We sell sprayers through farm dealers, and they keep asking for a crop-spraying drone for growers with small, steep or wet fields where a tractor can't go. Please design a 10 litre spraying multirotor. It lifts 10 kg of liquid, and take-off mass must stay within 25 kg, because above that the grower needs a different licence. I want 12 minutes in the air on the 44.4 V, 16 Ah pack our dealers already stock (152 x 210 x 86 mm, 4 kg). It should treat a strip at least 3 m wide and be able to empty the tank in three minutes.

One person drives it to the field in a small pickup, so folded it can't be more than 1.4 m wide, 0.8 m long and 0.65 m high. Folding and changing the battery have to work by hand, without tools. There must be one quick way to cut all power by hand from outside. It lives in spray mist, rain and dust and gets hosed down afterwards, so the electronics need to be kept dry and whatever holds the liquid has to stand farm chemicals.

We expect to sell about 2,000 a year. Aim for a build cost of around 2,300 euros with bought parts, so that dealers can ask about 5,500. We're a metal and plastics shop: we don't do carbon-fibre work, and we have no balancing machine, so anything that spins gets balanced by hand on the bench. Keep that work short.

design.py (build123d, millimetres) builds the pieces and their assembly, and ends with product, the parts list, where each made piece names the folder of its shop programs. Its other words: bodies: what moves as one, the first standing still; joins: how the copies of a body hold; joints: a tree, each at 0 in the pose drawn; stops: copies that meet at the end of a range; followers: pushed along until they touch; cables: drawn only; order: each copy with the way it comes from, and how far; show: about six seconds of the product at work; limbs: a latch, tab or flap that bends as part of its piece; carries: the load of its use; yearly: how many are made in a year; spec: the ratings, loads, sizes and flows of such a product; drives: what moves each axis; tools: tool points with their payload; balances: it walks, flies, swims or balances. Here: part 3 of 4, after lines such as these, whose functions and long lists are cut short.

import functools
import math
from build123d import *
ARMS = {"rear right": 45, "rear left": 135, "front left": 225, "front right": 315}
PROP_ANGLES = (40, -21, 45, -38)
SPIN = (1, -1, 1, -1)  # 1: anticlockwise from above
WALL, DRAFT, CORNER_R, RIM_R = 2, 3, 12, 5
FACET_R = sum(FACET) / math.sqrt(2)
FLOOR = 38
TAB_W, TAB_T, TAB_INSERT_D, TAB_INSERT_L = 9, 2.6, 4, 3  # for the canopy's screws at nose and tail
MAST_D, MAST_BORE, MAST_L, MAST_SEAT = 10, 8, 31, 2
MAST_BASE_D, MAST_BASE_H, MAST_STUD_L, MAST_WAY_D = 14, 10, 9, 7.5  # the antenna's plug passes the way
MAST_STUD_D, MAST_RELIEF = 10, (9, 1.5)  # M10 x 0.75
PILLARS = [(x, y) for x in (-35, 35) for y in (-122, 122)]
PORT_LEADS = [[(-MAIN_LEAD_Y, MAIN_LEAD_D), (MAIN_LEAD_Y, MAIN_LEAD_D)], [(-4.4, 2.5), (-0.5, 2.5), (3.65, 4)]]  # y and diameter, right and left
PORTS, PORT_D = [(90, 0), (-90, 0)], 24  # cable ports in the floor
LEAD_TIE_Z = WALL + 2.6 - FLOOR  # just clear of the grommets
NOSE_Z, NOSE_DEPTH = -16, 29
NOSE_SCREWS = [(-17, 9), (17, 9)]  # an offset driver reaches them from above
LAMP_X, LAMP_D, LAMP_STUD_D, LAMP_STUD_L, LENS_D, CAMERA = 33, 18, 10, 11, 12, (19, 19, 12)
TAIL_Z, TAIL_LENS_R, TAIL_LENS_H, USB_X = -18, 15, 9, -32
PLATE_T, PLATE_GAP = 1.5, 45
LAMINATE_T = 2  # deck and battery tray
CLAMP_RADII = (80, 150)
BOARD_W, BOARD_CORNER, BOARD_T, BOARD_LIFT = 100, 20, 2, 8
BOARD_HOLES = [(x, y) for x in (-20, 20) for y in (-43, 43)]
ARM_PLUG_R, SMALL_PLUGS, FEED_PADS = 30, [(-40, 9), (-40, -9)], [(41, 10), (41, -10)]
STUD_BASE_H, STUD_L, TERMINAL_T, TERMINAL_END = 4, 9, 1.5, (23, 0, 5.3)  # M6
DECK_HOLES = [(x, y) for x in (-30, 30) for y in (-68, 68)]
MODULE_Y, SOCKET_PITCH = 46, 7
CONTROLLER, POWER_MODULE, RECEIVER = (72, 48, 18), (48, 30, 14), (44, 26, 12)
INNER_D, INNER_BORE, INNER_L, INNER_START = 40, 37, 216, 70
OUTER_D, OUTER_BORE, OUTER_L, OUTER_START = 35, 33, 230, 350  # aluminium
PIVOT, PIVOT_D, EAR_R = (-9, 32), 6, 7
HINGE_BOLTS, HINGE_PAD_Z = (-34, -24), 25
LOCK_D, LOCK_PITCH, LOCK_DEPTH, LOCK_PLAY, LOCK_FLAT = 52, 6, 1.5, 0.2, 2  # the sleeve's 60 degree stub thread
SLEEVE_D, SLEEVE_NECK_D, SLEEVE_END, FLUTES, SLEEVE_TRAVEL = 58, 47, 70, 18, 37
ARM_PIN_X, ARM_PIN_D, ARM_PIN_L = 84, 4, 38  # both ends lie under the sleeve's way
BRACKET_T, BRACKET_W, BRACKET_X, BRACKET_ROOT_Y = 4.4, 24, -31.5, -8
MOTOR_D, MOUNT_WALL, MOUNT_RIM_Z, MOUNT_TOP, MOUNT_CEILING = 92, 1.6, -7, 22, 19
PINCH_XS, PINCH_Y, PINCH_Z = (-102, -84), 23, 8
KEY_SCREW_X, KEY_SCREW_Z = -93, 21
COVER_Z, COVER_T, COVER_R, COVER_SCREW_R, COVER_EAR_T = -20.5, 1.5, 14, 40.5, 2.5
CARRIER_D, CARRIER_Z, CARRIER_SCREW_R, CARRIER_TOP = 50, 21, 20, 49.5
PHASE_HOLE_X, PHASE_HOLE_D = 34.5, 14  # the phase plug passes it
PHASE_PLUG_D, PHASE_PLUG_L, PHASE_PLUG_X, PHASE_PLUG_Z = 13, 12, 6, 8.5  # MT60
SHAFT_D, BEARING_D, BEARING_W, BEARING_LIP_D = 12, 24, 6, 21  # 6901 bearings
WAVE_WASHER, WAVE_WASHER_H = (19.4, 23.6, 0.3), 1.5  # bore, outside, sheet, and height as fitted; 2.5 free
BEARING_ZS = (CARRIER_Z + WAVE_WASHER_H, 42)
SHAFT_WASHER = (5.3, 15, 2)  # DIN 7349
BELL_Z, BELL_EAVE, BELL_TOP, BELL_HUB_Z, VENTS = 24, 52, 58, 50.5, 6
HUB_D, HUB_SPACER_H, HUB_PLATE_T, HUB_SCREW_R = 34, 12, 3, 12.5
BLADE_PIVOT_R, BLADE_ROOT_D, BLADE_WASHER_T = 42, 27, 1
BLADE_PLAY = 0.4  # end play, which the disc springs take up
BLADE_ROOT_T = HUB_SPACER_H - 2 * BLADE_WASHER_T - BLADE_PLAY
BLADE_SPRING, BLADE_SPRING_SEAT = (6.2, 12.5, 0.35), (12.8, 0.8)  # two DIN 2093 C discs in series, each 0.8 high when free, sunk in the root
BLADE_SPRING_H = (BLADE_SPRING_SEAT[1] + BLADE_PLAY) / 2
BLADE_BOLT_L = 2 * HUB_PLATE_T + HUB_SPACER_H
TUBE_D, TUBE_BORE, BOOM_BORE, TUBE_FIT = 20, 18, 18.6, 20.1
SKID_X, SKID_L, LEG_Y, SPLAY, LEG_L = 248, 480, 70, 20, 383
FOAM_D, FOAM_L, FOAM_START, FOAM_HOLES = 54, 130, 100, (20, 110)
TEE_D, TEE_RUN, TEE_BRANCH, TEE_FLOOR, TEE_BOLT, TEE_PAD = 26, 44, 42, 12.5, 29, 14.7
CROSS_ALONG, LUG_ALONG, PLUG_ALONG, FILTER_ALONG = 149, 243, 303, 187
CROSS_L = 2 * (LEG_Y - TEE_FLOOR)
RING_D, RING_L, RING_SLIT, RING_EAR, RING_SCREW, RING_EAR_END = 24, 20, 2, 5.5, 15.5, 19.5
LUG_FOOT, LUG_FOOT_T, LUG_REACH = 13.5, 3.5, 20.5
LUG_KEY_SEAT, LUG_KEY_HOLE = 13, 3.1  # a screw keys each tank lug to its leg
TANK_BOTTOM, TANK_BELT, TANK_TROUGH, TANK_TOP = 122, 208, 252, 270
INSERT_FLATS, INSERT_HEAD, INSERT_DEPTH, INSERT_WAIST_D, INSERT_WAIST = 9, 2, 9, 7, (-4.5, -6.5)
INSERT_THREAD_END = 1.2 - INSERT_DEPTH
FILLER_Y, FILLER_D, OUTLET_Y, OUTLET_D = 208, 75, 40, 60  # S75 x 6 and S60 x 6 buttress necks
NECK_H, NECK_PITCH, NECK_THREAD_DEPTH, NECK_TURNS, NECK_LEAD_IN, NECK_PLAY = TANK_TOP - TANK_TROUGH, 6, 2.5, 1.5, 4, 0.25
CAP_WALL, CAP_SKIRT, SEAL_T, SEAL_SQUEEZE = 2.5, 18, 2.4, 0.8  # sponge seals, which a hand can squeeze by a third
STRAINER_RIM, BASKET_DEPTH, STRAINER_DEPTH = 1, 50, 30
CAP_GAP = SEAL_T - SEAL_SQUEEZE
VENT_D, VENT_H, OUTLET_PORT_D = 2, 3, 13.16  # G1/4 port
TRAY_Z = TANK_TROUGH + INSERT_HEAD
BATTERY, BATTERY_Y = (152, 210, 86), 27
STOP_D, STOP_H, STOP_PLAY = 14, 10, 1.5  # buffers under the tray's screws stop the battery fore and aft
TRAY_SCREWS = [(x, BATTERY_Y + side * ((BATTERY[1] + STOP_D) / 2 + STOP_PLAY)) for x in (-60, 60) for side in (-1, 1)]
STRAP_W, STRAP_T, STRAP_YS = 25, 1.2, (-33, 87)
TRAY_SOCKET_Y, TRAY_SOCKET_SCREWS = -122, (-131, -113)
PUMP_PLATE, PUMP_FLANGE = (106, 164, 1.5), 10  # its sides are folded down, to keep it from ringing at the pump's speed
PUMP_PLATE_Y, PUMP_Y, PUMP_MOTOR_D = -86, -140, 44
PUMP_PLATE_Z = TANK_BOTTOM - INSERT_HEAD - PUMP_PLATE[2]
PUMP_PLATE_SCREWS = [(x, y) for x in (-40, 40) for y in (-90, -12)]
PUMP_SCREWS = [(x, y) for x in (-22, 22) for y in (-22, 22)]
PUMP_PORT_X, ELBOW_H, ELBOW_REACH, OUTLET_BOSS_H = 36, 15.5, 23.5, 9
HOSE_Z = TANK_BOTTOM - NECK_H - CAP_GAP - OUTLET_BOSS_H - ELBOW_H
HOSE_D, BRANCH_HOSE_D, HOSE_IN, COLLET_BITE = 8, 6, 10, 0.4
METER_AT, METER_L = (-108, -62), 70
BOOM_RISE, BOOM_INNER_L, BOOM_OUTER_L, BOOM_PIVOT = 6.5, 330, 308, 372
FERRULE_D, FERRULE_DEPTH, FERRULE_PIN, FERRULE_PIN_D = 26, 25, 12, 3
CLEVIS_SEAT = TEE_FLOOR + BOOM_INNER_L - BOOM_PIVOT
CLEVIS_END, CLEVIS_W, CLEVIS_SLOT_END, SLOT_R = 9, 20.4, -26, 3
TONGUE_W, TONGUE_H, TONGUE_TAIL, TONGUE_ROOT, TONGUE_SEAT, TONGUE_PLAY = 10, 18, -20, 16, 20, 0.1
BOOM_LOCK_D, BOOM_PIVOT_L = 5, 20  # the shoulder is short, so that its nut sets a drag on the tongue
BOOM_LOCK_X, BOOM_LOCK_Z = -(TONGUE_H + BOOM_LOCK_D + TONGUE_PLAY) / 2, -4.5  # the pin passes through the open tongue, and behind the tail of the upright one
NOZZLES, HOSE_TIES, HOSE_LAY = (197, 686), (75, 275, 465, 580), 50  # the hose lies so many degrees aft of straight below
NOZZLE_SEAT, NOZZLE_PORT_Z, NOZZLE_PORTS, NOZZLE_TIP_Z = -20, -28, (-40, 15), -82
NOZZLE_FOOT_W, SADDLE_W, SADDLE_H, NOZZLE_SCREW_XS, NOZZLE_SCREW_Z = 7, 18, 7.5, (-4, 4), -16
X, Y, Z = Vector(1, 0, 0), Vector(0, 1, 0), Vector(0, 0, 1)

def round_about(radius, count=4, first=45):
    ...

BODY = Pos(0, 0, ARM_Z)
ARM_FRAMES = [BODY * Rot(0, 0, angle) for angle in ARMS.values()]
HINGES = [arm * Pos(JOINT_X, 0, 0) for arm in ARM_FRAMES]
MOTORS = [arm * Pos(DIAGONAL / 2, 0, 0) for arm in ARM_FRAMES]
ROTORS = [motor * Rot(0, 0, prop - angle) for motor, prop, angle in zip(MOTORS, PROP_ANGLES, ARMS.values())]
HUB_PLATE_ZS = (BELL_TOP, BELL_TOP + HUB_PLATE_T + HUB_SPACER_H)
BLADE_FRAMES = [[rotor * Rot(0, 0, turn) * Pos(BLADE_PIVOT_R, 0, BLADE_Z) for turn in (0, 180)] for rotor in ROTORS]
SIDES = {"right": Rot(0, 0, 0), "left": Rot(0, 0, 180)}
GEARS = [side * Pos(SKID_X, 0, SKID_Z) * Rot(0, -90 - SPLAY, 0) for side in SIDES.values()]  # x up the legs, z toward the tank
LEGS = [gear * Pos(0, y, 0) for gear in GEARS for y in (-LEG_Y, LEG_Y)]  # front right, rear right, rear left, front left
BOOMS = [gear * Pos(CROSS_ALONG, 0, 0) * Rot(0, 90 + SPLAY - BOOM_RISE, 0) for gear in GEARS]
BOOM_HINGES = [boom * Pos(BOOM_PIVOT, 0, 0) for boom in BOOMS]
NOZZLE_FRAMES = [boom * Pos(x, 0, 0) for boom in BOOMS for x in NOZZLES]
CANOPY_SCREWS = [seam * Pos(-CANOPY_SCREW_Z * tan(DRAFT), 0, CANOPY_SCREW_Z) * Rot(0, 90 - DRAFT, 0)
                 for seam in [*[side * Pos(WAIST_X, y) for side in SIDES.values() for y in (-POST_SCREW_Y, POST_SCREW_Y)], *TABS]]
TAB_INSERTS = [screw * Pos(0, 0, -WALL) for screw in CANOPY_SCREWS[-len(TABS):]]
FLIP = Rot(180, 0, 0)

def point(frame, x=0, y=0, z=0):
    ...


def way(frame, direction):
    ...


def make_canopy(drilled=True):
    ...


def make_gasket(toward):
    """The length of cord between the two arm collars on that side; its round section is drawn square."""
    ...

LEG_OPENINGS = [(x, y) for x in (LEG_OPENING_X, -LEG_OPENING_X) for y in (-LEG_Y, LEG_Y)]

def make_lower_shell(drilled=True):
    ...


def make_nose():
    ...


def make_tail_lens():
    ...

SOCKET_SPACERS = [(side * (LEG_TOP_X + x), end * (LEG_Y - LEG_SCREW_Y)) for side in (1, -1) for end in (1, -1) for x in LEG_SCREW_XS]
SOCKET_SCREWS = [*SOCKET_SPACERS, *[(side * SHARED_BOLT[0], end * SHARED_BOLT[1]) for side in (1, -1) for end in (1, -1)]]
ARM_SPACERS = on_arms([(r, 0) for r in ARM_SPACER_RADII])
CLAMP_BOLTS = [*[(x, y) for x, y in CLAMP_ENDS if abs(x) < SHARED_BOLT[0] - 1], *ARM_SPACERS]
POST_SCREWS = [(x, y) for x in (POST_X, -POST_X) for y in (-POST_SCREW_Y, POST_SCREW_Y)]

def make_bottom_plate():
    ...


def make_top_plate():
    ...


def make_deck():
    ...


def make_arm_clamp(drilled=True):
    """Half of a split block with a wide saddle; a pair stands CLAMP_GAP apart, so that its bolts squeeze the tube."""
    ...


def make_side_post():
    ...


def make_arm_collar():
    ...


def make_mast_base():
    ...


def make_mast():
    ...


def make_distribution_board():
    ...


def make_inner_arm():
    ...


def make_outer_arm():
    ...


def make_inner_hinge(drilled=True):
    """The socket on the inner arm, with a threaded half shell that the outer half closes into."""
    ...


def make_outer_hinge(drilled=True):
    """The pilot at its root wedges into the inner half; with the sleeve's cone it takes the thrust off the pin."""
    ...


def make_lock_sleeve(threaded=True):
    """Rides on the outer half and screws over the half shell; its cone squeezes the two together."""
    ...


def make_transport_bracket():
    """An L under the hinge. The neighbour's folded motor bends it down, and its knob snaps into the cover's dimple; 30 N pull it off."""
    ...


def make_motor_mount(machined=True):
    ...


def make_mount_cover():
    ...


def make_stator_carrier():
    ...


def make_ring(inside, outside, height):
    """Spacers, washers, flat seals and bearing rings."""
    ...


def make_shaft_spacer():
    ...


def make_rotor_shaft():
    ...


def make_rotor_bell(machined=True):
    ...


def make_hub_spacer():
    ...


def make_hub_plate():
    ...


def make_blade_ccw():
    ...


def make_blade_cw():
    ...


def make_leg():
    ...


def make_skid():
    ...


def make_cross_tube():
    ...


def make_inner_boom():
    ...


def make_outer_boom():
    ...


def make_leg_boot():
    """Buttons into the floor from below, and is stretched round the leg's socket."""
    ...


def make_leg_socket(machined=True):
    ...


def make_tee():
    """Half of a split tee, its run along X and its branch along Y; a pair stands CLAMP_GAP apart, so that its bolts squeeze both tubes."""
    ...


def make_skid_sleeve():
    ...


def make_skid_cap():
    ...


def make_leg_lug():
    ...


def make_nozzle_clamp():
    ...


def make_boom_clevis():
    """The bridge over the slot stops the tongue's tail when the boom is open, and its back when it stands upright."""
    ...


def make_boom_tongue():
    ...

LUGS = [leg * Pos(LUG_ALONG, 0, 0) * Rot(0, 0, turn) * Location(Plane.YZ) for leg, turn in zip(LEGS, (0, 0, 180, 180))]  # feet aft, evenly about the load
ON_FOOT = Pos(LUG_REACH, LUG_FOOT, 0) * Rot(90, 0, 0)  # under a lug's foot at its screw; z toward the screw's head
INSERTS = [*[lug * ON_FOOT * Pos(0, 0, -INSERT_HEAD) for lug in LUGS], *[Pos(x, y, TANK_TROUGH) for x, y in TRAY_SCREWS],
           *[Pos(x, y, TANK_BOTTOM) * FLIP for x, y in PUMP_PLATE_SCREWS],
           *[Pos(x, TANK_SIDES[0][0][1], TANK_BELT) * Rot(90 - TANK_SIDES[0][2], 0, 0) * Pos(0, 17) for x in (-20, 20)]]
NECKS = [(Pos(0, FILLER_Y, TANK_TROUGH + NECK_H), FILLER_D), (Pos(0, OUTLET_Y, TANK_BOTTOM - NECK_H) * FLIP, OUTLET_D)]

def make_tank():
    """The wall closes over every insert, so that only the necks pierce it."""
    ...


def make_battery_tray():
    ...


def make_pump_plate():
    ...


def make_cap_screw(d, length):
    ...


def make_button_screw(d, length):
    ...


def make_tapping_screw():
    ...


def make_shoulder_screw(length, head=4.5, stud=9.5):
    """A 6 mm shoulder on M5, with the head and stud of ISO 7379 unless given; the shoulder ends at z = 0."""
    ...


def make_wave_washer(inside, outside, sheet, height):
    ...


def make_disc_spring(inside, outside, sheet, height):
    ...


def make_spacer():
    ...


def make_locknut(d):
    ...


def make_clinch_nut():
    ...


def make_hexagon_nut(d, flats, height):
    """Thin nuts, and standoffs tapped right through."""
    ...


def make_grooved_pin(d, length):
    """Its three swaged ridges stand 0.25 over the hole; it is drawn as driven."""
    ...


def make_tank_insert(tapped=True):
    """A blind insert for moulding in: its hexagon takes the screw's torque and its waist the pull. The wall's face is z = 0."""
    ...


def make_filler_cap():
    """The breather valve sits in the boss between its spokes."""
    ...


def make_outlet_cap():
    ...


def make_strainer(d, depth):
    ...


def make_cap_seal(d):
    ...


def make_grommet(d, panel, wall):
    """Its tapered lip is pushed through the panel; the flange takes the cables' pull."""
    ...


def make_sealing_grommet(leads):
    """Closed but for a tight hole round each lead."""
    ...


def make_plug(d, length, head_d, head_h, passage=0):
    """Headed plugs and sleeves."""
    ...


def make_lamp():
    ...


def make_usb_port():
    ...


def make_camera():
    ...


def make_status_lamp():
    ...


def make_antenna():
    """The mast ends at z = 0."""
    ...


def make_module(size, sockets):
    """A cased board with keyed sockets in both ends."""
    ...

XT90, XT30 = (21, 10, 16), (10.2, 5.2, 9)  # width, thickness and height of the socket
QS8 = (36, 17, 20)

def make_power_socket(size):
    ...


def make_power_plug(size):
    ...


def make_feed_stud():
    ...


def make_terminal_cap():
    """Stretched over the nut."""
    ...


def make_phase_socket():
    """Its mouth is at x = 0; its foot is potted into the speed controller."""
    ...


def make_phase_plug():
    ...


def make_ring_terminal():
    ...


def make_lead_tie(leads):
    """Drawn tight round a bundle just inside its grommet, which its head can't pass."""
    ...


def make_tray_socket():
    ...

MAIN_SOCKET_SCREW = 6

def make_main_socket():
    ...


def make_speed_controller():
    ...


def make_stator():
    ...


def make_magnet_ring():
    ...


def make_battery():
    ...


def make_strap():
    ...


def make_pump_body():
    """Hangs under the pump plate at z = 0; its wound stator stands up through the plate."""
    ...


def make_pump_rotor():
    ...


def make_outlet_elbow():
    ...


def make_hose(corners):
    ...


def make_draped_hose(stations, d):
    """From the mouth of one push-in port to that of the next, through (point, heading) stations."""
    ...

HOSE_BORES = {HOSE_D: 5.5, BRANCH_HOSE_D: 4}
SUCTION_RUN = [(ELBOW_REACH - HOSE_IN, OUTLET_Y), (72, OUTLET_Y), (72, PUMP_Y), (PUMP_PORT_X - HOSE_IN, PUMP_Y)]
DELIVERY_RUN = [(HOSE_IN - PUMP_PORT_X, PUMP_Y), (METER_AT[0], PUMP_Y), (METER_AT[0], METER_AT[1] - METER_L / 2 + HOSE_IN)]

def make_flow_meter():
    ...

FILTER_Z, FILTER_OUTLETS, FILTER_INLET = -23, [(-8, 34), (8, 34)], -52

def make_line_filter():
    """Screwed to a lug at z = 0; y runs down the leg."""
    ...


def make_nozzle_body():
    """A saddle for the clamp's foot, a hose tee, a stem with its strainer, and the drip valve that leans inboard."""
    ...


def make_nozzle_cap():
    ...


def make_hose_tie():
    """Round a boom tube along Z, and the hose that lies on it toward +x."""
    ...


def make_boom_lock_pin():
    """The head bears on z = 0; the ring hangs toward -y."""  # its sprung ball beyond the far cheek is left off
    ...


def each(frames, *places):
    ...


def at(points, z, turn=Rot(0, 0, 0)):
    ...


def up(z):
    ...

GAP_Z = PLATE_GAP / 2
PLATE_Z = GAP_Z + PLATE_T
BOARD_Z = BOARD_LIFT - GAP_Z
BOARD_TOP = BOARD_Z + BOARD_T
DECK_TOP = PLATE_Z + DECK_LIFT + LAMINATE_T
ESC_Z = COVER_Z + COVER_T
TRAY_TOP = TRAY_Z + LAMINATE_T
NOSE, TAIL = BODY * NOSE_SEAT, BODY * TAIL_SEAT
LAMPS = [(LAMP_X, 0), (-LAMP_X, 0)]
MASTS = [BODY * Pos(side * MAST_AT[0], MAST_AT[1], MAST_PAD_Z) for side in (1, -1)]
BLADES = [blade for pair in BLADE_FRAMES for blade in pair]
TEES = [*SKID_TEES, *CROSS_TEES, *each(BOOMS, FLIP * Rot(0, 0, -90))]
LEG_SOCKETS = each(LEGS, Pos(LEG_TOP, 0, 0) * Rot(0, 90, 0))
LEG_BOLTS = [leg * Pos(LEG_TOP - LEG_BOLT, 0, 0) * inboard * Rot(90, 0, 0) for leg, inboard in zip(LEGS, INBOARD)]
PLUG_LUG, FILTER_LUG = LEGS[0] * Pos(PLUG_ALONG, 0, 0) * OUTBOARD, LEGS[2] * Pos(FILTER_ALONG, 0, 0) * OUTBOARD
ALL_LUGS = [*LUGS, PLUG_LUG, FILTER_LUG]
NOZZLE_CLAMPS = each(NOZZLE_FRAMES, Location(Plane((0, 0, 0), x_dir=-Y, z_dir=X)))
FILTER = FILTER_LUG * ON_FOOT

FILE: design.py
MAIN_PLUG = PLUG_LUG * ON_FOOT * Location(Plane((MAIN_SOCKET_SCREW, 0, -QS8[1] / 2), x_dir=-Y, z_dir=-X))
TRAY_PLUG = Pos(0, TRAY_SOCKET_Y, TRAY_TOP) * Rot(0, 0, 90)
ARM_PLUGS = each(ARM_FRAMES, Pos(ARM_PLUG_R, 0, BOARD_TOP) * Rot(0, 0, -90))
AUX_PLUGS = each([BODY], *at(SMALL_PLUGS, BOARD_TOP, Rot(0, 0, -90)))
PHASE_PLUGS = each(MOTORS, Pos(PHASE_PLUG_X, 0, PHASE_PLUG_Z))
BOOM_PINS = [hinge * Rot(turn, 0, 0) * Rot(0, 0, 90 - turn) for hinge, turn in zip(BOOM_HINGES, (90, -90))]  # z toward the nose
LOCK_PINS = [pin * Pos(side * BOOM_LOCK_X, BOOM_LOCK_Z, CLEVIS_W / 2) for pin, side in zip(BOOM_PINS, (1, -1))]
FILLER_CAP, OUTLET_CAP = (mouth * up(CAP_GAP) for mouth, _ in NECKS)
PUMP = Pos(0, PUMP_Y, PUMP_PLATE_Z)
METER = Pos(*METER_AT, HOSE_Z)
HOSE_SIDES = [boom * Rot(turn, 0, 0) for boom, turn in zip(BOOMS, (HOSE_LAY, -HOSE_LAY))]  # the hose lies toward -z
SKID_ENDS = each(GEARS, *[Rot(0, 90 + SPLAY, 0) * Rot(0, 0, turn) for turn in (-90, 90)])
WORLD = up(0)


def station(frame, x, y, z, heading):
    return point(frame, x, y, z), way(frame, Vector(heading).normalized())


def nozzle_port(n, end):
    return station(NOZZLE_FRAMES[n], NOZZLE_PORTS[end], 0, NOZZLE_PORT_Z, X)


def tied(k, n):
    return station(HOSE_SIDES[k], HOSE_TIES[n], 0, -(TUBE_D + BRANCH_HOSE_D) / 2, X)


TRUNK_RUN = [station(METER, 0, METER_L / 2, 0, Y), station(WORLD, -150, 130, 112, (-0.3, 1, 0.3)), station(WORLD, -188, 172, 168, (-0.4, 0, 1)),
             station(FILTER, 0, 0, FILTER_INLET, Z)]
RIGHT_RUN = [station(FILTER, *FILTER_OUTLETS[0], FILTER_Z, Y), station(WORLD, -170, 100, 130, (1, 0, -0.3)), station(WORLD, 0, 90, TANK_BOTTOM - 10, X),
             station(WORLD, 195, 24, 142, (1, -0.2, 0.3)), tied(0, 0), nozzle_port(0, 0)]
LEFT_RUN = [station(FILTER, *FILTER_OUTLETS[1], FILTER_Z, Y), station(WORLD, -226, 40, 140, (0, -1, 0.3)), tied(1, 0), nozzle_port(2, 0)]

PLACES = {
    "Bottom plate": [BODY * up(-PLATE_Z)],
    "Top plate": [BODY * up(GAP_Z)],
    "Arm clamp": [*each(ARM_FRAMES, *[Pos(r, 0, 0) * FLIP for r in CLAMP_RADII]), *each(ARM_FRAMES, *[Pos(r, 0, 0) for r in CLAMP_RADII])],
    "Arm spacer": each([BODY], *at(ARM_SPACERS, -GAP_Z)),
    "Clamp bolt": each([BODY], *at(CLAMP_BOLTS, PLATE_Z)),
    "Clamp nut": each([BODY], *at(CLAMP_BOLTS, -PLATE_Z, FLIP)),
    "Side post": each([BODY], *SIDES.values()),
    "Post screw": each([BODY], *at(POST_SCREWS, -PLATE_Z, FLIP), *at(POST_SCREWS, PLATE_Z)),
    "Pillar": each([BODY], *at(PILLARS, -GAP_Z)),
    "Pillar screw": each([BODY], *at(PILLARS, PLATE_Z), *at(PILLARS, -PLATE_Z - WALL, FLIP)),
    "Lower shell": [BODY],
    "Tab insert": each([BODY], *TAB_INSERTS),
    "Nose gasket": [BODY],
    "Side gasket": each([BODY], *SIDES.values()),
    "Tail gasket": [BODY],
    "Grommet": [BODY * Pos(*PORTS[0], -FLOOR)],
    "Pump lead grommet": [BODY * Pos(*PORTS[1], -FLOOR)],

    "Main lead tie": [BODY * Pos(*PORTS[0], LEAD_TIE_Z)],
    "Pump lead tie": [BODY * Pos(*PORTS[1], LEAD_TIE_Z)],
    "Canopy": [BODY],
    "Canopy screw": each([BODY], *CANOPY_SCREWS),
    "Arm collar": each(ARM_FRAMES, Pos(FACET_R, 0, 0) * Rot(0, 90, 0)),
    "Nose": [NOSE],
    "Nose screw": each([NOSE], *at(NOSE_SCREWS, -WALL, FLIP)),
    "Lamp": each([NOSE], *at(LAMPS, NOSE_DEPTH)),
    "Panel nut": [*each([NOSE], *at(LAMPS, NOSE_DEPTH - WALL, FLIP)), TAIL * Pos(USB_X, 0, -WALL) * FLIP],
    "Camera": [NOSE * up(NOSE_DEPTH - WALL)],
    "Lens ring": [NOSE * up(NOSE_DEPTH)],
    "Tail lens": [TAIL],
    "Status lamp": [TAIL],
    "USB port": [TAIL * Pos(USB_X, 0)],
    "Mast base": MASTS,
    "Mast grommet": each(MASTS, up(-MAST_STUD_L) * FLIP),
    "Mast nut": each(MASTS, up(-WALL) * FLIP),
    "Mast": each(MASTS, up(MAST_SEAT) * Rot(0, -90, 0)),
    "Antenna": each(MASTS, up(MAST_SEAT + MAST_L)),
    "Distribution board": [BODY * up(BOARD_Z)],
    "Standoff": each([BODY], *at(BOARD_HOLES, -GAP_Z), *at(DECK_HOLES, PLATE_Z)),
    "Standoff screw": each([BODY], *at(BOARD_HOLES, -PLATE_Z, FLIP), *at(BOARD_HOLES, BOARD_TOP), *at(DECK_HOLES, GAP_Z, FLIP), *at(DECK_HOLES, DECK_TOP)),
    "Feed stud": each([BODY], *at(FEED_PADS, BOARD_TOP)),
    "Ring terminal": each([BODY], *at(FEED_PADS, BOARD_TOP + STUD_BASE_H)),
    "Terminal nut": each([BODY], *at(FEED_PADS, BOARD_TOP + STUD_BASE_H + TERMINAL_T)),
    "Terminal cap": each([BODY], *at(FEED_PADS, BOARD_TOP + STUD_BASE_H + TERMINAL_T)),
    "Arm socket": ARM_PLUGS,
    "Arm plug": ARM_PLUGS,
    "Auxiliary socket": AUX_PLUGS,
    "Auxiliary plug": AUX_PLUGS,
    "Deck": [BODY * up(DECK_TOP - LAMINATE_T)],
    "Flight controller": [BODY * up(DECK_TOP)],
    "Power module": [BODY * Pos(0, -MODULE_Y, DECK_TOP)],
    "Receiver": [BODY * Pos(0, MODULE_Y, DECK_TOP)],
    "Inner arm": each(ARM_FRAMES, Pos(INNER_START, 0, 0)),
    "Inner hinge": HINGES,
    "Transport bracket": each(HINGES, up(-HINGE_PAD_Z)),
    "Hinge bolt": each(HINGES, *[Pos(x, 0, HINGE_PAD_Z) for x in HINGE_BOLTS]),
    "Hinge nut": each(HINGES, *[Pos(x, 0, -HINGE_PAD_Z - BRACKET_T) * FLIP for x in HINGE_BOLTS]),
    "Hinge pin": each(HINGES, Pos(*PIVOT, -20)),
    "Hinge pin nut": each(HINGES, Pos(*PIVOT, -20) * FLIP),
    "Outer hinge": HINGES,
    "Lock sleeve": each(HINGES, Rot(0, 90, 0)),
    "Outer arm": each(ARM_FRAMES, Pos(OUTER_START, 0, 0)),
    "Arm pin": each(HINGES, Pos(ARM_PIN_X, 0, -ARM_PIN_L / 2)),
    "Motor mount": MOTORS,
    "Pinch screw": each(MOTORS, *[Pos(x, PINCH_Y, PINCH_Z) for x in PINCH_XS]),
    "Key screw": each(MOTORS, Pos(KEY_SCREW_X, 0, KEY_SCREW_Z)),
    "Phase grommet": each(MOTORS, Pos(PHASE_HOLE_X, 0, MOUNT_CEILING)),
    "Mount cover": MOTORS,
    "Cover screw": each(MOTORS, *at(round_about(COVER_SCREW_R), MOUNT_RIM_Z - COVER_EAR_T, FLIP)),
    "Speed controller": each(MOTORS, up(ESC_Z)),
    "Phase socket": PHASE_PLUGS,
    "Phase plug": PHASE_PLUGS,
    "Stator carrier": MOTORS,
    "Carrier screw": each(MOTORS, *at(round_about(CARRIER_SCREW_R), MOUNT_CEILING, FLIP)),
    "Stator": MOTORS,
    "Bearing outer ring": each(MOTORS, *map(up, BEARING_ZS)),
    "Bearing inner ring": each(MOTORS, *map(up, BEARING_ZS)),
    "Bearing spring": each(MOTORS, up(CARRIER_Z)),
    "Shaft spacer": each(ROTORS, up(BEARING_ZS[0] + BEARING_W)),
    "Rotor shaft": ROTORS,
    "Shaft washer": each(ROTORS, up(BEARING_ZS[0] - SHAFT_WASHER[2])),
    "Shaft screw": each(ROTORS, up(BEARING_ZS[0] - SHAFT_WASHER[2]) * FLIP),
    "Rotor bell": ROTORS,
    "Magnet ring": ROTORS,
    "Hub spacer": each(ROTORS, up(BELL_TOP + HUB_PLATE_T)),
    "Hub plate": each(ROTORS, *map(up, HUB_PLATE_ZS)),
    "Hub screw": each(ROTORS, *at(round_about(HUB_SCREW_R), HUB_PLATE_ZS[1] + HUB_PLATE_T)),
    "Blade CCW": [*BLADE_FRAMES[0], *BLADE_FRAMES[2]],
    "Blade CW": [*BLADE_FRAMES[1], *BLADE_FRAMES[3]],
    "Blade washer": each(BLADES, up(-BLADE_ROOT_T / 2 - BLADE_WASHER_T), up(BLADE_ROOT_T / 2 + BLADE_PLAY)),
    "Blade spring": each(BLADES, up(BLADE_ROOT_T / 2 - BLADE_SPRING_SEAT[1]), up(BLADE_ROOT_T / 2 + BLADE_PLAY) * FLIP),
    "Blade screw": each(BLADES, up((BLADE_BOLT_L + BLADE_PLAY) / 2) * FLIP),  # its head is trapped over the bell
    "Blade nut": each(BLADES, up((BLADE_BOLT_L + BLADE_PLAY) / 2)),
    "Leg socket": LEG_SOCKETS,
    "Socket screw": each([BODY], *at(SOCKET_SCREWS, PLATE_Z)),
    "Socket spacer": each([BODY], *at(SOCKET_SPACERS, -GAP_Z)),
    "Leg boot": [BODY * side * Pos(x, y, -FLOOR) for side in SIDES.values() for x, y in LEG_OPENINGS[:2]],
    "Leg": each(LEGS, Pos(TEE_FLOOR, 0, 0)),
    "Leg bolt": each(LEG_BOLTS, up(TEE_PAD)),
    "Leg nut": each(LEG_BOLTS, up(-TEE_PAD) * FLIP),
    "Tee": each(TEES, Rot(0, 180, 0), WORLD),
    "Tee bolt": each(TEES, *at([(0, 0), (0, TEE_BOLT)], -TEE_PAD, FLIP)),
    "Tee nut": each(TEES, *at([(0, 0), (0, TEE_BOLT)], TEE_PAD)),
    "Skid": each(GEARS, Pos(0, -SKID_L / 2, 0) * Rot(0, 0, 90)),
    "Skid sleeve": each(SKID_ENDS, Pos(FOAM_START, 0, 0)),
    "Skid cap": each(SKID_ENDS, Pos(SKID_L / 2, 0, 0) * Rot(0, 90, 0)),
    "Cross tube": each(GEARS, Pos(CROSS_ALONG, -CROSS_L / 2, 0) * Rot(0, 0, 90)),
    "Leg lug": ALL_LUGS,
    "Lug key screw": each(LUGS, Pos(-LUG_KEY_SEAT, 0, 0) * Rot(0, -90, 0)),
    "Lug screw": each(ALL_LUGS, ON_FOOT * up(LUG_FOOT_T)),
    "Ring screw": each([*ALL_LUGS, *NOZZLE_CLAMPS], Pos(-RING_EAR, -RING_SCREW, 0) * Rot(0, -90, 0)),
    "Tank": [WORLD],
    "Tank insert": INSERTS,
    "Filler basket": [NECKS[0][0]],
    "Filler seal": [NECKS[0][0] * up(-SEAL_SQUEEZE / 2)],  # seals are drawn free, in the middle of their gap
    "Filler cap": [FILLER_CAP],
    "Suction strainer": [NECKS[1][0]],
    "Outlet seal": [NECKS[1][0] * up(-SEAL_SQUEEZE / 2)],
    "Outlet cap": [OUTLET_CAP],
    "Outlet elbow": [OUTLET_CAP * up(OUTLET_BOSS_H)],
    "Battery tray": [up(TRAY_Z)],
    "Battery stop": at(TRAY_SCREWS, TRAY_TOP),
    "Tray screw": at(TRAY_SCREWS, TRAY_TOP + STOP_H),
    "Tank screw": at(PUMP_PLATE_SCREWS, PUMP_PLATE_Z, FLIP),
    "Battery": [Pos(0, BATTERY_Y, TRAY_TOP)],
    "Strap": [Pos(0, y, TRAY_TOP) for y in STRAP_YS],
    "Tray socket": [TRAY_PLUG],
    "Tray socket screw": at([(0, y) for y in TRAY_SOCKET_SCREWS], TRAY_Z, FLIP),
    "Battery plug": [TRAY_PLUG],
    "Main socket": [MAIN_PLUG],
    "Main plug": [MAIN_PLUG],
    "Pump plate": [up(PUMP_PLATE_Z)],
    "Pump body": [PUMP],
    "Pump rotor": [PUMP],
    "Pump screw": each([PUMP], *at(PUMP_SCREWS, PUMP_PLATE[2])),
    "Suction hose": [up(HOSE_Z)],
    "Delivery hose": [up(HOSE_Z)],
    "Flow meter": [METER],
    "Line filter": [FILTER],
    "Trunk hose": [WORLD],
    "Right branch hose": [WORLD],
    "Left branch hose": [WORLD],
    "Inner boom": each(BOOMS, Pos(TEE_FLOOR, 0, 0)),
    "Boom clevis": BOOM_HINGES,
    "Boom tongue": BOOM_HINGES,
    "Ferrule pin": [hinge * Pos(x, FERRULE_D / 2, 0) * Rot(90, 0, 0) for x in (CLEVIS_SEAT - FERRULE_PIN, TONGUE_SEAT + FERRULE_PIN) for hinge in BOOM_HINGES],
    "Boom pivot": each(BOOM_PINS, up(CLEVIS_W / 2 - BOOM_PIVOT_L)),
    "Boom pivot nut": each(BOOM_PINS, up(-CLEVIS_W / 2) * FLIP),
    "Boom lock pin": LOCK_PINS,
    "Outer boom": each(BOOM_HINGES, Pos(TONGUE_SEAT, 0, 0)),
    "Boom plug": each(BOOM_HINGES, Pos(TONGUE_SEAT + BOOM_OUTER_L, 0, 0) * Rot(0, 90, 0)),
    "Nozzle clamp": NOZZLE_CLAMPS,
    "Nozzle body": NOZZLE_FRAMES,
    "Nozzle screw": each(NOZZLE_FRAMES, *[Pos(x, SADDLE_W / 2, NOZZLE_SCREW_Z) * Rot(-90, 0, 0) for x in NOZZLE_SCREW_XS]),
    "Nozzle cap": each(NOZZLE_FRAMES, up(NOZZLE_TIP_Z)),
    "Hose tie": [side * Pos(x, 0, 0) * Rot(0, 90, 0) for side in HOSE_SIDES for x in HOSE_TIES],
    "Blanking plug": each(NOZZLE_FRAMES[1::2], Pos(NOZZLE_PORTS[1], 0, NOZZLE_PORT_Z) * Rot(0, 90, 0)),
}


def copies(name, piece):
    return [place * piece for place in PLACES[name]]


if __name__ == "__main__":
    m3_nut, m5_nut = make_locknut(3), make_locknut(5)
    m3x8, m3x8_button, m3x35 = make_cap_screw(3, 8), make_button_screw(3, 8), make_cap_screw(3, 35)
    assembly = Compound(children=[
        *copies("Bottom plate", make_bottom_plate()),  # Bottom plate
        *copies("Top plate", make_top_plate()),  # Top plate
        *copies("Arm clamp", make_arm_clamp()),  # Arm clamp
        *copies("Arm spacer", make_spacer()),  # Arm spacer
        *copies("Clamp bolt", make_cap_screw(3, 50)),  # Clamp bolt
        *copies("Clamp nut", make_clinch_nut()),  # Clamp nut
        *copies("Side post", make_side_post()),  # Side post
        *copies("Post screw", m3x8),  # Post screw
        *copies("Pillar", make_hexagon_nut(3, 5.5, PLATE_GAP)),  # Pillar
        *copies("Pillar screw", make_cap_screw(3, 10)),  # Pillar screw
        *copies("Lower shell", make_lower_shell()),  # Lower shell
        *copies("Tab insert", make_ring(3, TAB_INSERT_D, -TAB_INSERT_L)),  # Tab insert
        *copies("Nose gasket", make_gasket(-Y)),  # Nose gasket
        *copies("Side gasket", make_gasket(X)),  # Side gasket
        *copies("Tail gasket", make_gasket(Y)),  # Tail gasket
        *copies("Grommet", make_sealing_grommet(PORT_LEADS[0])),  # Grommet
        *copies("Pump lead grommet", make_sealing_grommet(PORT_LEADS[1])),  # Pump lead grommet
        *copies("Main lead tie", make_lead_tie(PORT_LEADS[0])),  # Main lead tie
        *copies("Pump lead tie", make_lead_tie(PORT_LEADS[1])),  # Pump lead tie
        *copies("Canopy", make_canopy()),  # Canopy
        *copies("Canopy screw", m3x8_button),  # Canopy screw
        *copies("Arm collar", make_arm_collar()),  # Arm collar
        *copies("Nose", make_nose()),  # Nose
        *copies("Nose screw", make_tapping_screw()),  # Nose screw
        *copies("Lamp", make_lamp()),  # Lamp
        *copies("Panel nut", make_hexagon_nut(LAMP_STUD_D, 16, 5)),  # Panel nut
        *copies("Camera", make_camera()),  # Camera
        *copies("Lens ring", make_ring(LENS_D, 15, 2.5)),  # Lens ring
        *copies("Tail lens", make_tail_lens()),  # Tail lens
        *copies("Status lamp", make_status_lamp()),  # Status lamp
        *copies("USB port", make_usb_port()),  # USB port
        *copies("Mast base", make_mast_base()),  # Mast base
        *copies("Mast grommet", make_plug(MAST_WAY_D + 0.2, MAST_STUD_L + MAST_SEAT, MAST_WAY_D + 2, 1.5, passage=2.6)),  # Mast grommet
        *copies("Mast nut", make_hexagon_nut(MAST_STUD_D, 16, 5)),  # Mast nut
        *copies("Mast", make_mast()),  # Mast
        *copies("Antenna", make_antenna()),  # Antenna
        *copies("Distribution board", make_distribution_board()),  # Distribution board
        *copies("Standoff", make_hexagon_nut(3, 5.5, BOARD_LIFT)),  # Standoff
        *copies("Standoff screw", make_button_screw(3, 5)),  # Standoff screw
        *copies("Feed stud", make_feed_stud()),  # Feed stud
        *copies("Ring terminal", make_ring_terminal()),  # Ring terminal
        *copies("Terminal nut", make_hexagon_nut(6, 10, 6)),  # Terminal nut
        *copies("Terminal cap", make_terminal_cap()),  # Terminal cap
        *copies("Arm socket", make_power_socket(XT90)),  # Arm socket
        *copies("Arm plug", make_power_plug(XT90)),  # Arm plug
        *copies("Auxiliary socket", make_power_socket(XT30)),  # Auxiliary socket
        *copies("Auxiliary plug", make_power_plug(XT30)),  # Auxiliary plug
        *copies("Deck", make_deck()),  # Deck
        *copies("Flight controller", make_module(CONTROLLER, 6)),  # Flight controller
        *copies("Power module", make_module(POWER_MODULE, 3)),  # Power module
        *copies("Receiver", make_module(RECEIVER, 1)),  # Receiver
        *copies("Inner arm", make_inner_arm()),  # Inner arm
        *copies("Inner hinge", make_inner_hinge()),  # Inner hinge
        *copies("Transport bracket", make_transport_bracket()),  # Transport bracket
        *copies("Hinge bolt", make_cap_screw(3, 60)),  # Hinge bolt
        *copies("Hinge nut", m3_nut),  # Hinge nut
        *copies("Hinge pin", make_shoulder_screw(40)),  # Hinge pin
        *copies("Hinge pin nut", m5_nut),  # Hinge pin nut
        *copies("Outer hinge", make_outer_hinge()),  # Outer hinge
        *copies("Lock sleeve", make_lock_sleeve()),  # Lock sleeve
        *copies("Outer arm", make_outer_arm()),  # Outer arm
        *copies("Arm pin", make_grooved_pin(ARM_PIN_D, ARM_PIN_L)),  # Arm pin
        *copies("Motor mount", make_motor_mount()),  # Motor mount
        *copies("Pinch screw", make_cap_screw(4, 16)),  # Pinch screw
        *copies("Key screw", make_button_screw(3, 6)),  # Key screw
        *copies("Phase grommet", make_grommet(PHASE_HOLE_D, MOUNT_TOP - MOUNT_CEILING, 1.5)),  # Phase grommet
        *copies("Mount cover", make_mount_cover()),  # Mount cover
        *copies("Cover screw", m3x8_button),  # Cover screw
        *copies("Speed controller", make_speed_controller()),  # Speed controller
        *copies("Phase socket", make_phase_socket()),  # Phase socket
        *copies("Phase plug", make_phase_plug()),  # Phase plug
        *copies("Stator carrier", make_stator_carrier()),  # Stator carrier
        *copies("Carrier screw", m3x8),  # Carrier screw
        *copies("Stator", make_stator()),  # Stator
        *copies("Bearing outer ring", make_ring(15.9, BEARING_D, BEARING_W)),  # Bearing outer ring
        *copies("Bearing inner ring", make_ring(SHAFT_D, 15.8, BEARING_W)),  # Bearing inner ring
        *copies("Bearing spring", make_wave_washer(*WAVE_WASHER, WAVE_WASHER_H)),  # Bearing spring
        *copies("Shaft spacer", make_shaft_spacer()),  # Shaft spacer
        *copies("Rotor shaft", make_rotor_shaft()),  # Rotor shaft
        *copies("Shaft washer", make_ring(*SHAFT_WASHER)),  # Shaft washer
        *copies("Shaft screw", make_button_screw(5, 12)),  # Shaft screw
        *copies("Rotor bell", make_rotor_bell()),  # Rotor bell
        *copies("Magnet ring", make_magnet_ring()),  # Magnet ring
        *copies("Hub spacer", make_hub_spacer()),  # Hub spacer
        *copies("Hub plate", make_hub_plate()),  # Hub plate
        *copies("Hub screw", make_cap_screw(3, 25)),  # Hub screw
        *copies("Blade CCW", make_blade_ccw()),  # Blade CCW
        *copies("Blade CW", make_blade_cw()),  # Blade CW
        *copies("Blade washer", make_ring(PIVOT_D + 0.1, 22, BLADE_WASHER_T)),  # Blade washer
        *copies("Blade spring", make_disc_spring(*BLADE_SPRING, BLADE_SPRING_H)),  # Blade spring
        *copies("Blade screw", make_shoulder_screw(BLADE_BOLT_L, head=3, stud=8)),  # Blade screw
        *copies("Blade nut", m5_nut),  # Blade nut
        *copies("Leg socket", make_leg_socket()),  # Leg socket
        *copies("Socket screw", make_cap_screw(3, 55)),  # Socket screw
        *copies("Socket spacer", make_spacer()),  # Socket spacer
        *copies("Leg boot", make_leg_boot()),  # Leg boot
        *copies("Leg", make_leg()),  # Leg
        *copies("Leg bolt", m3x35),  # Leg bolt
        *copies("Leg nut", m3_nut),  # Leg nut
        *copies("Tee", make_tee()),  # Tee
        *copies("Tee bolt", m3x35),  # Tee bolt
        *copies("Tee nut", m3_nut),  # Tee nut
        *copies("Skid", make_skid()),  # Skid
        *copies("Skid sleeve", make_skid_sleeve()),  # Skid sleeve
        *copies("Skid cap", make_skid_cap()),  # Skid cap
        *copies("Cross tube", make_cross_tube()),  # Cross tube
        *copies("Leg lug", make_leg_lug()),  # Leg lug
        *copies("Lug key screw", make_button_screw(3, 6)),  # Lug key screw
        *copies("Lug screw", make_button_screw(5, 12)),  # Lug screw
        *copies("Ring screw", make_cap_screw(3, 12)),  # Ring screw
        *copies("Tank", make_tank()),  # Tank
        *copies("Tank insert", make_tank_insert()),  # Tank insert
        *copies("Filler basket", make_strainer(FILLER_D, BASKET_DEPTH)),  # Filler basket
        *copies("Filler seal", make_cap_seal(FILLER_D)),  # Filler seal
        *copies("Filler cap", make_filler_cap()),  # Filler cap
        *copies("Suction strainer", make_strainer(OUTLET_D, STRAINER_DEPTH)),  # Suction strainer
        *copies("Outlet seal", make_cap_seal(OUTLET_D)),  # Outlet seal
        *copies("Outlet cap", make_outlet_cap()),  # Outlet cap
        *copies("Outlet elbow", make_outlet_elbow()),  # Outlet elbow
        *copies("Battery tray", make_battery_tray()),  # Battery tray
        *copies("Battery stop", make_ring(5.3, STOP_D, STOP_H)),  # Battery stop
        *copies("Tray screw", make_button_screw(5, 20)),  # Tray screw
        *copies("Tank screw", make_button_screw(5, 10)),  # Tank screw
        *copies("Battery", make_battery()),  # Battery
        *copies("Strap", make_strap()),  # Strap
        *copies("Tray socket", make_tray_socket()),  # Tray socket
        *copies("Tray socket screw", m3x8_button),  # Tray socket screw
        *copies("Battery plug", make_power_plug(QS8)),  # Battery plug
        *copies("Main socket", make_main_socket()),  # Main socket
        *copies("Main plug", make_power_plug(QS8)),  # Main plug
        *copies("Pump plate", make_pump_plate()),  # Pump plate
        *copies("Pump body", make_pump_body()),  # Pump body
        *copies("Pump rotor", make_pump_rotor()),  # Pump rotor
        *copies("Pump screw", m3x8),  # Pump screw
        *copies("Suction hose", make_hose(SUCTION_RUN)),  # Suction hose
        *copies("Delivery hose", make_hose(DELIVERY_RUN)),  # Delivery hose
        *copies("Flow meter", make_flow_meter()),  # Flow meter
        *copies("Line filter", make_line_filter()),  # Line filter
        *copies("Trunk hose", make_draped_hose(TRUNK_RUN, HOSE_D)),  # Trunk hose
        *copies("Right branch hose", make_draped_hose(RIGHT_RUN, BRANCH_HOSE_D)),  # Right branch hose
        *copies("Left branch hose", make_draped_hose(LEFT_RUN, BRANCH_HOSE_D)),  # Left branch hose
        *copies("Inner boom", make_inner_boom()),  # Inner boom
        *copies("Boom clevis", make_boom_clevis()),  # Boom clevis
        *copies("Boom tongue", make_boom_tongue()),  # Boom tongue
        *copies("Ferrule pin", make_grooved_pin(FERRULE_PIN_D, FERRULE_D)),  # Ferrule pin
        *copies("Boom pivot", make_shoulder_screw(BOOM_PIVOT_L)),  # Boom pivot
        *copies("Boom pivot nut", m5_nut),  # Boom pivot nut
        *copies("Boom lock pin", make_boom_lock_pin()),  # Boom lock pin
        *copies("Outer boom", make_outer_boom()),  # Outer boom
        *copies("Boom plug", make_plug(BOOM_BORE + 0.5, 8, TUBE_D, 3)),  # Boom plug
        *copies("Nozzle clamp", make_nozzle_clamp()),  # Nozzle clamp
        *copies("Nozzle body", make_nozzle_body()),  # Nozzle body
        *copies("Nozzle screw", make_cap_screw(3, 12)),  # Nozzle screw
        *copies("Nozzle cap", make_nozzle_cap()),  # Nozzle cap
        *copies("Hose tie", make_hose_tie()),  # Hose tie
        *copies("Blanking plug", make_plug(BRANCH_HOSE_D - COLLET_BITE + 0.04, HOSE_IN, 9, 3)),  # Blanking plug
    ])


# ================================================================ pieces
def made(name, material, finish):
    return {name: {"folder": name.lower().replace(" ", "_"), "material": material, "finish": finish}}


def unit(name, material, finish, grams, *threads, **more):
    return {"bought": name, "material": material, "finish": finish, "grams": grams, **({"threads": threads} if threads else {}), **more}


def thread(d, start, end, male=False, pitch=None):
    start, end = ([0, 0, v] if isinstance(v, (int, float)) else list(v) for v in (start, end))
    return {"male": male, "d": d, "pitch": pitch or {3: 0.5, 4: 0.7, 5: 0.8, 6: 1, OUTLET_PORT_D: 1.337}[d], "from": start, "to": end}


LAMINATE = "phenolic laminate"  # for the lightly loaded deck, tray and masts
NYLON = "PA6-GF30"
ALLOY, DIE_CAST = "aluminium 6061-T6", "aluminium A380"

BLACK, CARBON_LOOK, ANODISED, POWDER, BODY_PAINT = "black plastic", "#24262a plastic", "black anodised", "black paint", "#4b3f48 paint"
NATURAL, HOSE = "#eef1ef plastic", "#d8c9a8 plastic"
MOTOR_SET = "frameless outrunner motor 8120, 100 KV, 36 slots, 40 poles, 44.4 V, 80 A peak"
MAIN_CONNECTOR = "QS8 two-pole anti-spark connector, 120 A, 300 A peak"
PUMP_UNIT = "diaphragm pump with brushless motor and controller, 44.4 V 60 W, 5 l/min, 3.5 bar, built-in bypass valve opening at 4 bar"
NOZZLE_UNIT = "flat fan spray nozzle 110-025 with strainer, drip valve, 6 mm push-in tee and bolt-on saddle"  # 1 l/min at 3 bar

PIECES = {
    **made("Canopy", "PC-ABS", BODY_PAINT),
    **made("Lower shell", "PC-ABS", BODY_PAINT),
    **made("Nose", "ASA", BLACK),
    **made("Tail lens", "PC", "clear"),
    **made("Bottom plate", ALLOY, ANODISED),
    **made("Top plate", ALLOY, ANODISED),
    **made("Deck", LAMINATE, CARBON_LOOK),
    **made("Arm clamp", DIE_CAST, "aluminium"),
    **made("Side post", "aluminium 6063-T6", ANODISED),
    **made("Arm collar", "rubber EPDM", "black rubber"),
    **made("Mast base", ALLOY, ANODISED),
    **made("Mast", LAMINATE, CARBON_LOOK),
    **made("Distribution board", "FR4", "black plastic"),
    **made("Inner arm", ALLOY, ANODISED),
    **made("Inner hinge", NYLON, BLACK),
    **made("Outer hinge", NYLON, BLACK),
    **made("Lock sleeve", NYLON, BLACK),
    **made("Transport bracket", NYLON, BLACK),
    **made("Outer arm", ALLOY, ANODISED),
    **made("Motor mount", DIE_CAST, POWDER),
    **made("Mount cover", DIE_CAST, POWDER),
    **made("Stator carrier", ALLOY, "aluminium"),
    **made("Shaft spacer", ALLOY, "aluminium"),
    **made("Rotor shaft", "stainless steel 303", "stainless steel"),
    **made("Rotor bell", DIE_CAST, POWDER),
    **made("Hub spacer", ALLOY, ANODISED),
    **made("Hub plate", ALLOY, ANODISED),
    **made("Blade CCW", NYLON, "#4a525c plastic"),
    **made("Blade CW", NYLON, "#4a525c plastic"),
    **made("Leg socket", DIE_CAST, POWDER),
    **made("Leg boot", "rubber EPDM", "black rubber"),
    **made("Leg", ALLOY, ANODISED),
    **made("Tee", NYLON, BLACK),
    **made("Skid", ALLOY, ANODISED),
    **made("Skid sleeve", "foam", "white plastic"),
    **made("Skid cap", "rubber EPDM", "black rubber"),
    **made("Cross tube", ALLOY, ANODISED),
    **made("Leg lug", ALLOY, ANODISED),
    **made("Tank", "HDPE", NATURAL),
    **made("Battery tray", LAMINATE, CARBON_LOOK),
    **made("Pump plate", "aluminium 5052-H32", "aluminium"),
    **made("Inner boom", ALLOY, ANODISED),
    **made("Boom clevis", ALLOY, ANODISED),
    **made("Boom tongue", ALLOY, ANODISED),
    **made("Outer boom", ALLOY, ANODISED),
    **made("Nozzle clamp", ALLOY, ANODISED),
    **{name: {"bought": f"{size} A2 threadlocker patch"} for size, names in {
        "ISO4762 M3x8": ["Post screw", "Pump screw", "Carrier screw"],
        "ISO4762 M3x12": ["Ring screw", "Nozzle screw"],
        "ISO4762 M3x25": ["Hub screw"],
        "ISO4762 M3x50": ["Clamp bolt"],
        "ISO4762 M3x55": ["Socket screw"],
        "ISO4762 M4x16": ["Pinch screw"],
        "ISO7380 M3x5": ["Standoff screw"],
        "ISO7380 M3x6": ["Key screw", "Lug key screw"],
        "ISO7380 M3x8": ["Cover screw", "Tray socket screw"],
        "ISO7380 M5x10": ["Tank screw"],
        "ISO7380 M5x12": ["Shaft screw", "Lug screw"],
        "ISO7380 M5x20": ["Tray screw"],
    }.items() for name in names},
    # The screws through the PC-ABS shells go in dry, and hold by the friction of a fused polyamide spot to DIN 267-28.
    "Pillar screw": {"bought": "ISO4762 M3x10 A2 nylon patch"},
    "Canopy screw": {"bought": "ISO7380 M3x8 A2 nylon patch"},
    **{name: {"bought": f"{size} A2"} for size, names in {
        "ISO4762 M3x35": ["Leg bolt", "Tee bolt"],
        "ISO4762 M3x60": ["Hinge bolt"],
        "TAPPING 2.9x9.5": ["Nose screw"],
        "ISO10511 M3x0.5": ["Hinge nut", "Leg nut", "Tee nut"],
        "ISO10511 M5x0.8": ["Hinge pin nut", "Boom pivot nut", "Blade nut"],
        "ISO4035 M10x0.75": ["Panel nut", "Mast nut"],
    }.items() for name in names},
    **{name: {"bought": "BEARING 6901"} for name in ("Bearing outer ring", "Bearing inner ring")},  # sealed on both sides
    "Clamp nut": {"bought": "CLINCH M3"},  # captive, so that an arm is changed from above
    "Tab insert": {"bought": "INSERT M3x3"},
    **{name: unit("aluminium round spacer M3 x 45, plain, outside 6", "aluminium", "aluminium", 2.5) for name in ("Socket spacer", "Arm spacer")},
    **{f"{name} gasket": unit("closed-cell EPDM sponge cord 1.5 mm, cut to length", "foam", "black rubber", 0.2) for name in ("Nose", "Side", "Tail")},
    "Arm pin": unit("grooved pin 4 x 38, form of ISO 8740, stainless", "stainless steel", "stainless steel", 3.7),
    "Ferrule pin": unit("grooved pin 3 x 26, ISO 8740, stainless", "stainless steel", "stainless steel", 1.4),
    "Blade screw": unit("low-head shoulder screw 6 x 18, M5, class 12.9, zinc flake", "alloy steel", "zinc steel", 6.8, thread(5, 0, -8, True)),
    **{name: unit(f"shoulder screw 6 x {length}, M5, ISO 7379, stainless", "stainless steel", "stainless steel", grams, thread(5, 0, -9.5, True))
       for name, length, grams in (("Hinge pin", 40, 12.6), ("Boom pivot", 20, 8.2))},
    "Shaft washer": unit("thick washer DIN 7349 M5, 5.3 x 15 x 2", "stainless steel", "stainless steel", 2.4),
    "Bearing spring": unit("wave spring washer for bearing 6901, 23.6 x 19.4 x 0.3, 30 N", "spring steel", "bright steel", 0.33, flexible=True),
    "Blade spring": unit("disc spring DIN 2093 C, 12.5 x 6.2 x 0.35, stainless, 140 N", "stainless spring steel 301", "stainless steel", 0.25, flexible=True),
    "Blade washer": unit("nylon friction washer 6.1 x 22 x 1", "PA6", BLACK, 0.4),
    "Battery stop": unit("nylon spacer 5.3 x 14 x 10", "PA6", BLACK, 1.5),
    "Pillar": unit("hexagon standoff M3 x 45, female-female, aluminium", "aluminium", "aluminium", 2.4, thread(3, 0, 10), thread(3, PLATE_GAP, PLATE_GAP - 10)),
    "Standoff": unit("brass spacer M3 x 8, tapped through", "brass", "brass", 1.4, thread(3, 0, 4), thread(3, 8, 4)),
    "Tank insert": unit("blind hexagon insert M5 for rotational moulding, brass", "brass", "brass", 4.5, thread(5, INSERT_HEAD, INSERT_THREAD_END)),
    "Grommet": unit("split EPDM sealing grommet for a 24 mm hole, 2 mm panel, two 8.5 mm leads", "rubber", "black rubber", 2.5),
    "Pump lead grommet": unit("split EPDM sealing grommet for a 24 mm hole, 2 mm panel, three leads", "rubber", "black rubber", 3),
    "Phase grommet": unit("push-fit silicone grommet for a 14 mm hole, slit, 14 x 11, 3 mm panel", "silicone", "black rubber", 0.6),
    **{name: unit("cable tie 4.8 x 120", "PA6", BLACK, 0.6, flexible=True) for name in ("Main lead tie", "Pump lead tie")},
    "Boom plug": unit("soft push-in plug for 20 x 0.7 tube", "TPE", BLACK, 2),
    "Blanking plug": unit("push-in blanking plug 6 mm", "acetal", BLACK, 0.6),
    "Filler cap": unit("screw cap S75 x 6 with breather valve and tether", "PP", BLACK, 30),
    "Outlet cap": unit("screw cap S60 x 6 with G1/4 port", "PP", NATURAL, 22, thread(OUTLET_PORT_D, OUTLET_BOSS_H, 0)),
    "Filler basket": unit("tank filler basket, 18 mesh, for a 64 mm neck", "PP", BLACK, 9),
    "Suction strainer": unit("outlet strainer, 50 mesh, for an S60 neck", "PP", BLACK, 5),
    "Filler seal": unit("flat cap seal 62 x 71 x 2.4, closed-cell FKM foam", "foam", "black rubber", 1.2),
    "Outlet seal": unit("flat cap seal 47 x 56 x 2.4, closed-cell FKM foam", "foam", "black rubber", 0.6),
    "Boom lock pin": unit("ball detent pull pin 5 mm, grip 21, hanging ring, stainless", "stainless steel", "stainless steel", 8),
    "Lamp": unit("LED spot lamp 18 mm, 12 V 1.5 W, M10 stud", "aluminium", "white plastic", 6, thread(LAMP_STUD_D, 0, -LAMP_STUD_L, True, 0.75)),
    "USB port": unit("sealed USB-C panel socket with lead, M10 barrel", "brass", "black paint", 6, thread(LAMP_STUD_D, 0, -LAMP_STUD_L, True, 0.75)),
    "Mast grommet": unit("slit silicone sleeve grommet 7.5 x 2.6 x 11", "silicone", "black rubber", 0.6),
    "Hose tie": unit("cable tie 3.6 x 140", "PA6", BLACK, 0.5, flexible=True),
    "Camera": unit("FPV camera 19 x 19 mm, M12 lens, 12 V 1 W", "ABS", BLACK, 9, thread(LENS_D, 0, 6, True, 0.5)),
    "Lens ring": unit("lens lock ring M12 x 0.5", "aluminium", ANODISED, 0.4, thread(LENS_D, 0, 2.5, pitch=0.5)),
    "Status lamp": unit("RGB status LED module 18 mm, 5 V 0.3 W", "FR4", "white plastic", 2),
    "Antenna": unit("GNSS antenna with compass, 62 mm, 5 V", "ABS", "white plastic", 40),
    "Flight controller": unit("agricultural flight controller with IMU and barometer, 5 V 2 W", "aluminium", "aluminium", 90),
    "Power module": unit("power module, 44.4 V to 5 V 3 A and 12 V 1 A, fused", "aluminium", "aluminium", 40),
    "Receiver": unit("2.4 GHz radio receiver with video link, 5 V 1 W", "ABS", BLACK, 18),
    "Feed stud": unit("solder-in power stud M6, 250 A, tinned brass", "brass", "brass", 6.4, thread(6, STUD_BASE_H, STUD_BASE_H + STUD_L, True)),
    "Terminal nut": unit("all-metal lock nut M6, DIN 980, stainless", "stainless steel", "stainless steel", 2.6, thread(6, 0, 6)),
    "Terminal cap": unit("insulating cap for an M6 nut", "silicone", "black rubber", 0.6),
    "Ring terminal": unit("insulated crimp ring terminal, 6 AWG, M6", "copper", "copper", 7),
    "Arm socket": unit("XT90 board socket, upright, 45 A, 90 A peak", "PA6", "yellow plastic", 7),
    "Arm plug": unit("XT90 cable plug, 45 A, 90 A peak", "PA6", "yellow plastic", 7),
    "Phase socket": unit("MT60 three-pole socket, 30 A, 60 A peak", "PA6", "yellow plastic", 3),
    "Phase plug": unit("MT60 three-pole cable plug, 30 A, 60 A peak", "PA6", "yellow plastic", 3),
    "Auxiliary socket": unit("XT30 board socket, upright", "PA6", "yellow plastic", 1),
    "Auxiliary plug": unit("XT30 cable plug", "PA6", "yellow plastic", 1),
    "Tray socket": unit(f"{MAIN_CONNECTOR}, socket in a screw-down holder", "PA6", BLACK, 28,
                        *[thread(3, (y - TRAY_SOCKET_Y, 0, 0), (y - TRAY_SOCKET_Y, 0, 8)) for y in TRAY_SOCKET_SCREWS]),
    "Battery plug": unit(f"{MAIN_CONNECTOR}, cable plug", "PA6", BLACK, 26),
    "Main socket": unit(f"{MAIN_CONNECTOR}, socket in a holder", "PA6", BLACK, 28,
                        thread(5, (0, QS8[1] / 2, MAIN_SOCKET_SCREW), (0, QS8[1] / 2 - 11, MAIN_SOCKET_SCREW))),
    "Main plug": unit(f"{MAIN_CONNECTOR}, cable plug", "PA6", BLACK, 26),
    "Battery": unit("lithium polymer battery pack 12S 44.4 V 16 Ah with protection board and thermistor", "lithium polymer", "#1b1c1e plastic", 4000),
    "Strap": unit("hook-and-loop battery strap 25 x 550", "fabric", BLACK, 14),
    "Speed controller": unit("potted FOC speed controller 80 A, 12S, limit set to 60 A", "aluminium", "dark grey plastic", 90),
    "Stator": unit(MOTOR_SET, "electrical steel", "copper", 390),
    "Magnet ring": unit(MOTOR_SET, "steel", "steel", 115),
    "Pump body": unit(PUMP_UNIT, "PA6", BLACK, 330, *[thread(3, (x, y, 0), (x, y, -7)) for x, y in PUMP_SCREWS]),
    "Pump rotor": unit(PUMP_UNIT, "steel", "black paint", 60),
    "Outlet elbow": unit("push-in water elbow G1/4, 8 mm tube, 10 bar", "acetal", BLACK, 8, thread(OUTLET_PORT_D, 0, -7, True)),
    **{f"{name} hose": unit(f"polyurethane hose {d} x {HOSE_BORES[d]}, 10 bar", "TPU", HOSE, grams, tube=d) for name, d, grams in (
        ("Suction", HOSE_D, 8), ("Delivery", HOSE_D, 4), ("Trunk", HOSE_D, 11), ("Right branch", BRANCH_HOSE_D, 13), ("Left branch", BRANCH_HOSE_D, 5))},
    "Flow meter": unit("in-line turbine flow meter 0.2 to 6 l/min, 5 V, 8 mm push-in", "acetal", "white plastic", 32),
    "Line filter": unit("line filter 50 mesh, 8 mm inlet, two 6 mm outlets", "PP", "white plastic", 30, thread(5, 0, -10)),
    "Nozzle body": unit(NOZZLE_UNIT, "acetal", BLACK, 32),
    "Nozzle cap": unit(NOZZLE_UNIT, "acetal", "#22a85c plastic", 6),
}


# ================================================================ bodies, joins and joints
def named(name, *numbers):
    """Names of those copies of a piece, or of all."""
    return [f"{name}-{n}" for n in numbers or range(1, len(PLACES[name]) + 1)]


def share(k, of, *names):
    """The copies that belong to arm k of four, or side k of two."""
    return [copy for name in names for count in [len(PLACES[name]) // of] for copy in named(name)[k * count:(k + 1) * count]]


def blades_of(k):
    return share(k // 2, 2, "Blade CCW" if SPIN[k] > 0 else "Blade CW")


def xyz(vector):
    return [round(v, 4) for v in vector]


def joint(name, kind, on, moves, frame, axis, **more):
    return {"name": name, "type": kind, "on": on, "moves": moves, "at": xyz(frame.position), "axis": xyz(way(frame, axis)), **more}


def paired(first, second, how):
    first, second = (named(v) if isinstance(v, str) else v for v in (first, second))
    return [[copy, second[k * len(second) // len(first)], how] for k, copy in enumerate(first)]


UNLOCKED = SLEEVE_TRAVEL / LOCK_PITCH * 360
PIN_OUT = 28


def stowed(k, swing=90):
    """The hub across its arm, and both blades swung back toward the body."""
    name, angle = list(ARMS.items())[k % 4]
    return {f"{name} rotor": (angle + 90 - PROP_ANGLES[k % 4]) % 360, f"{name} blade 1": swing, f"{name} blade 2": -swing}


bodies = {"frame": ["Bottom plate-1"], "pump rotor": ["Pump rotor-1"], "filler cap": ["Filler cap-1", "Filler seal-1"]}
joints = [joint("pump", "hinge", "frame", "pump rotor", PUMP, Z),
          joint("filler", "screw", "frame", "filler cap", FILLER_CAP, Z, pitch=NECK_PITCH, range=[0, CAP_SKIRT / NECK_PITCH * 360], comes_out=True)]
drives = [{"joint": "pump", "by": ["Pump body-1", "Pump rotor-1"], "rated": 0.15, "peak": 0.3, "speed": 18000}]
stops, limbs, followers = [], [], []
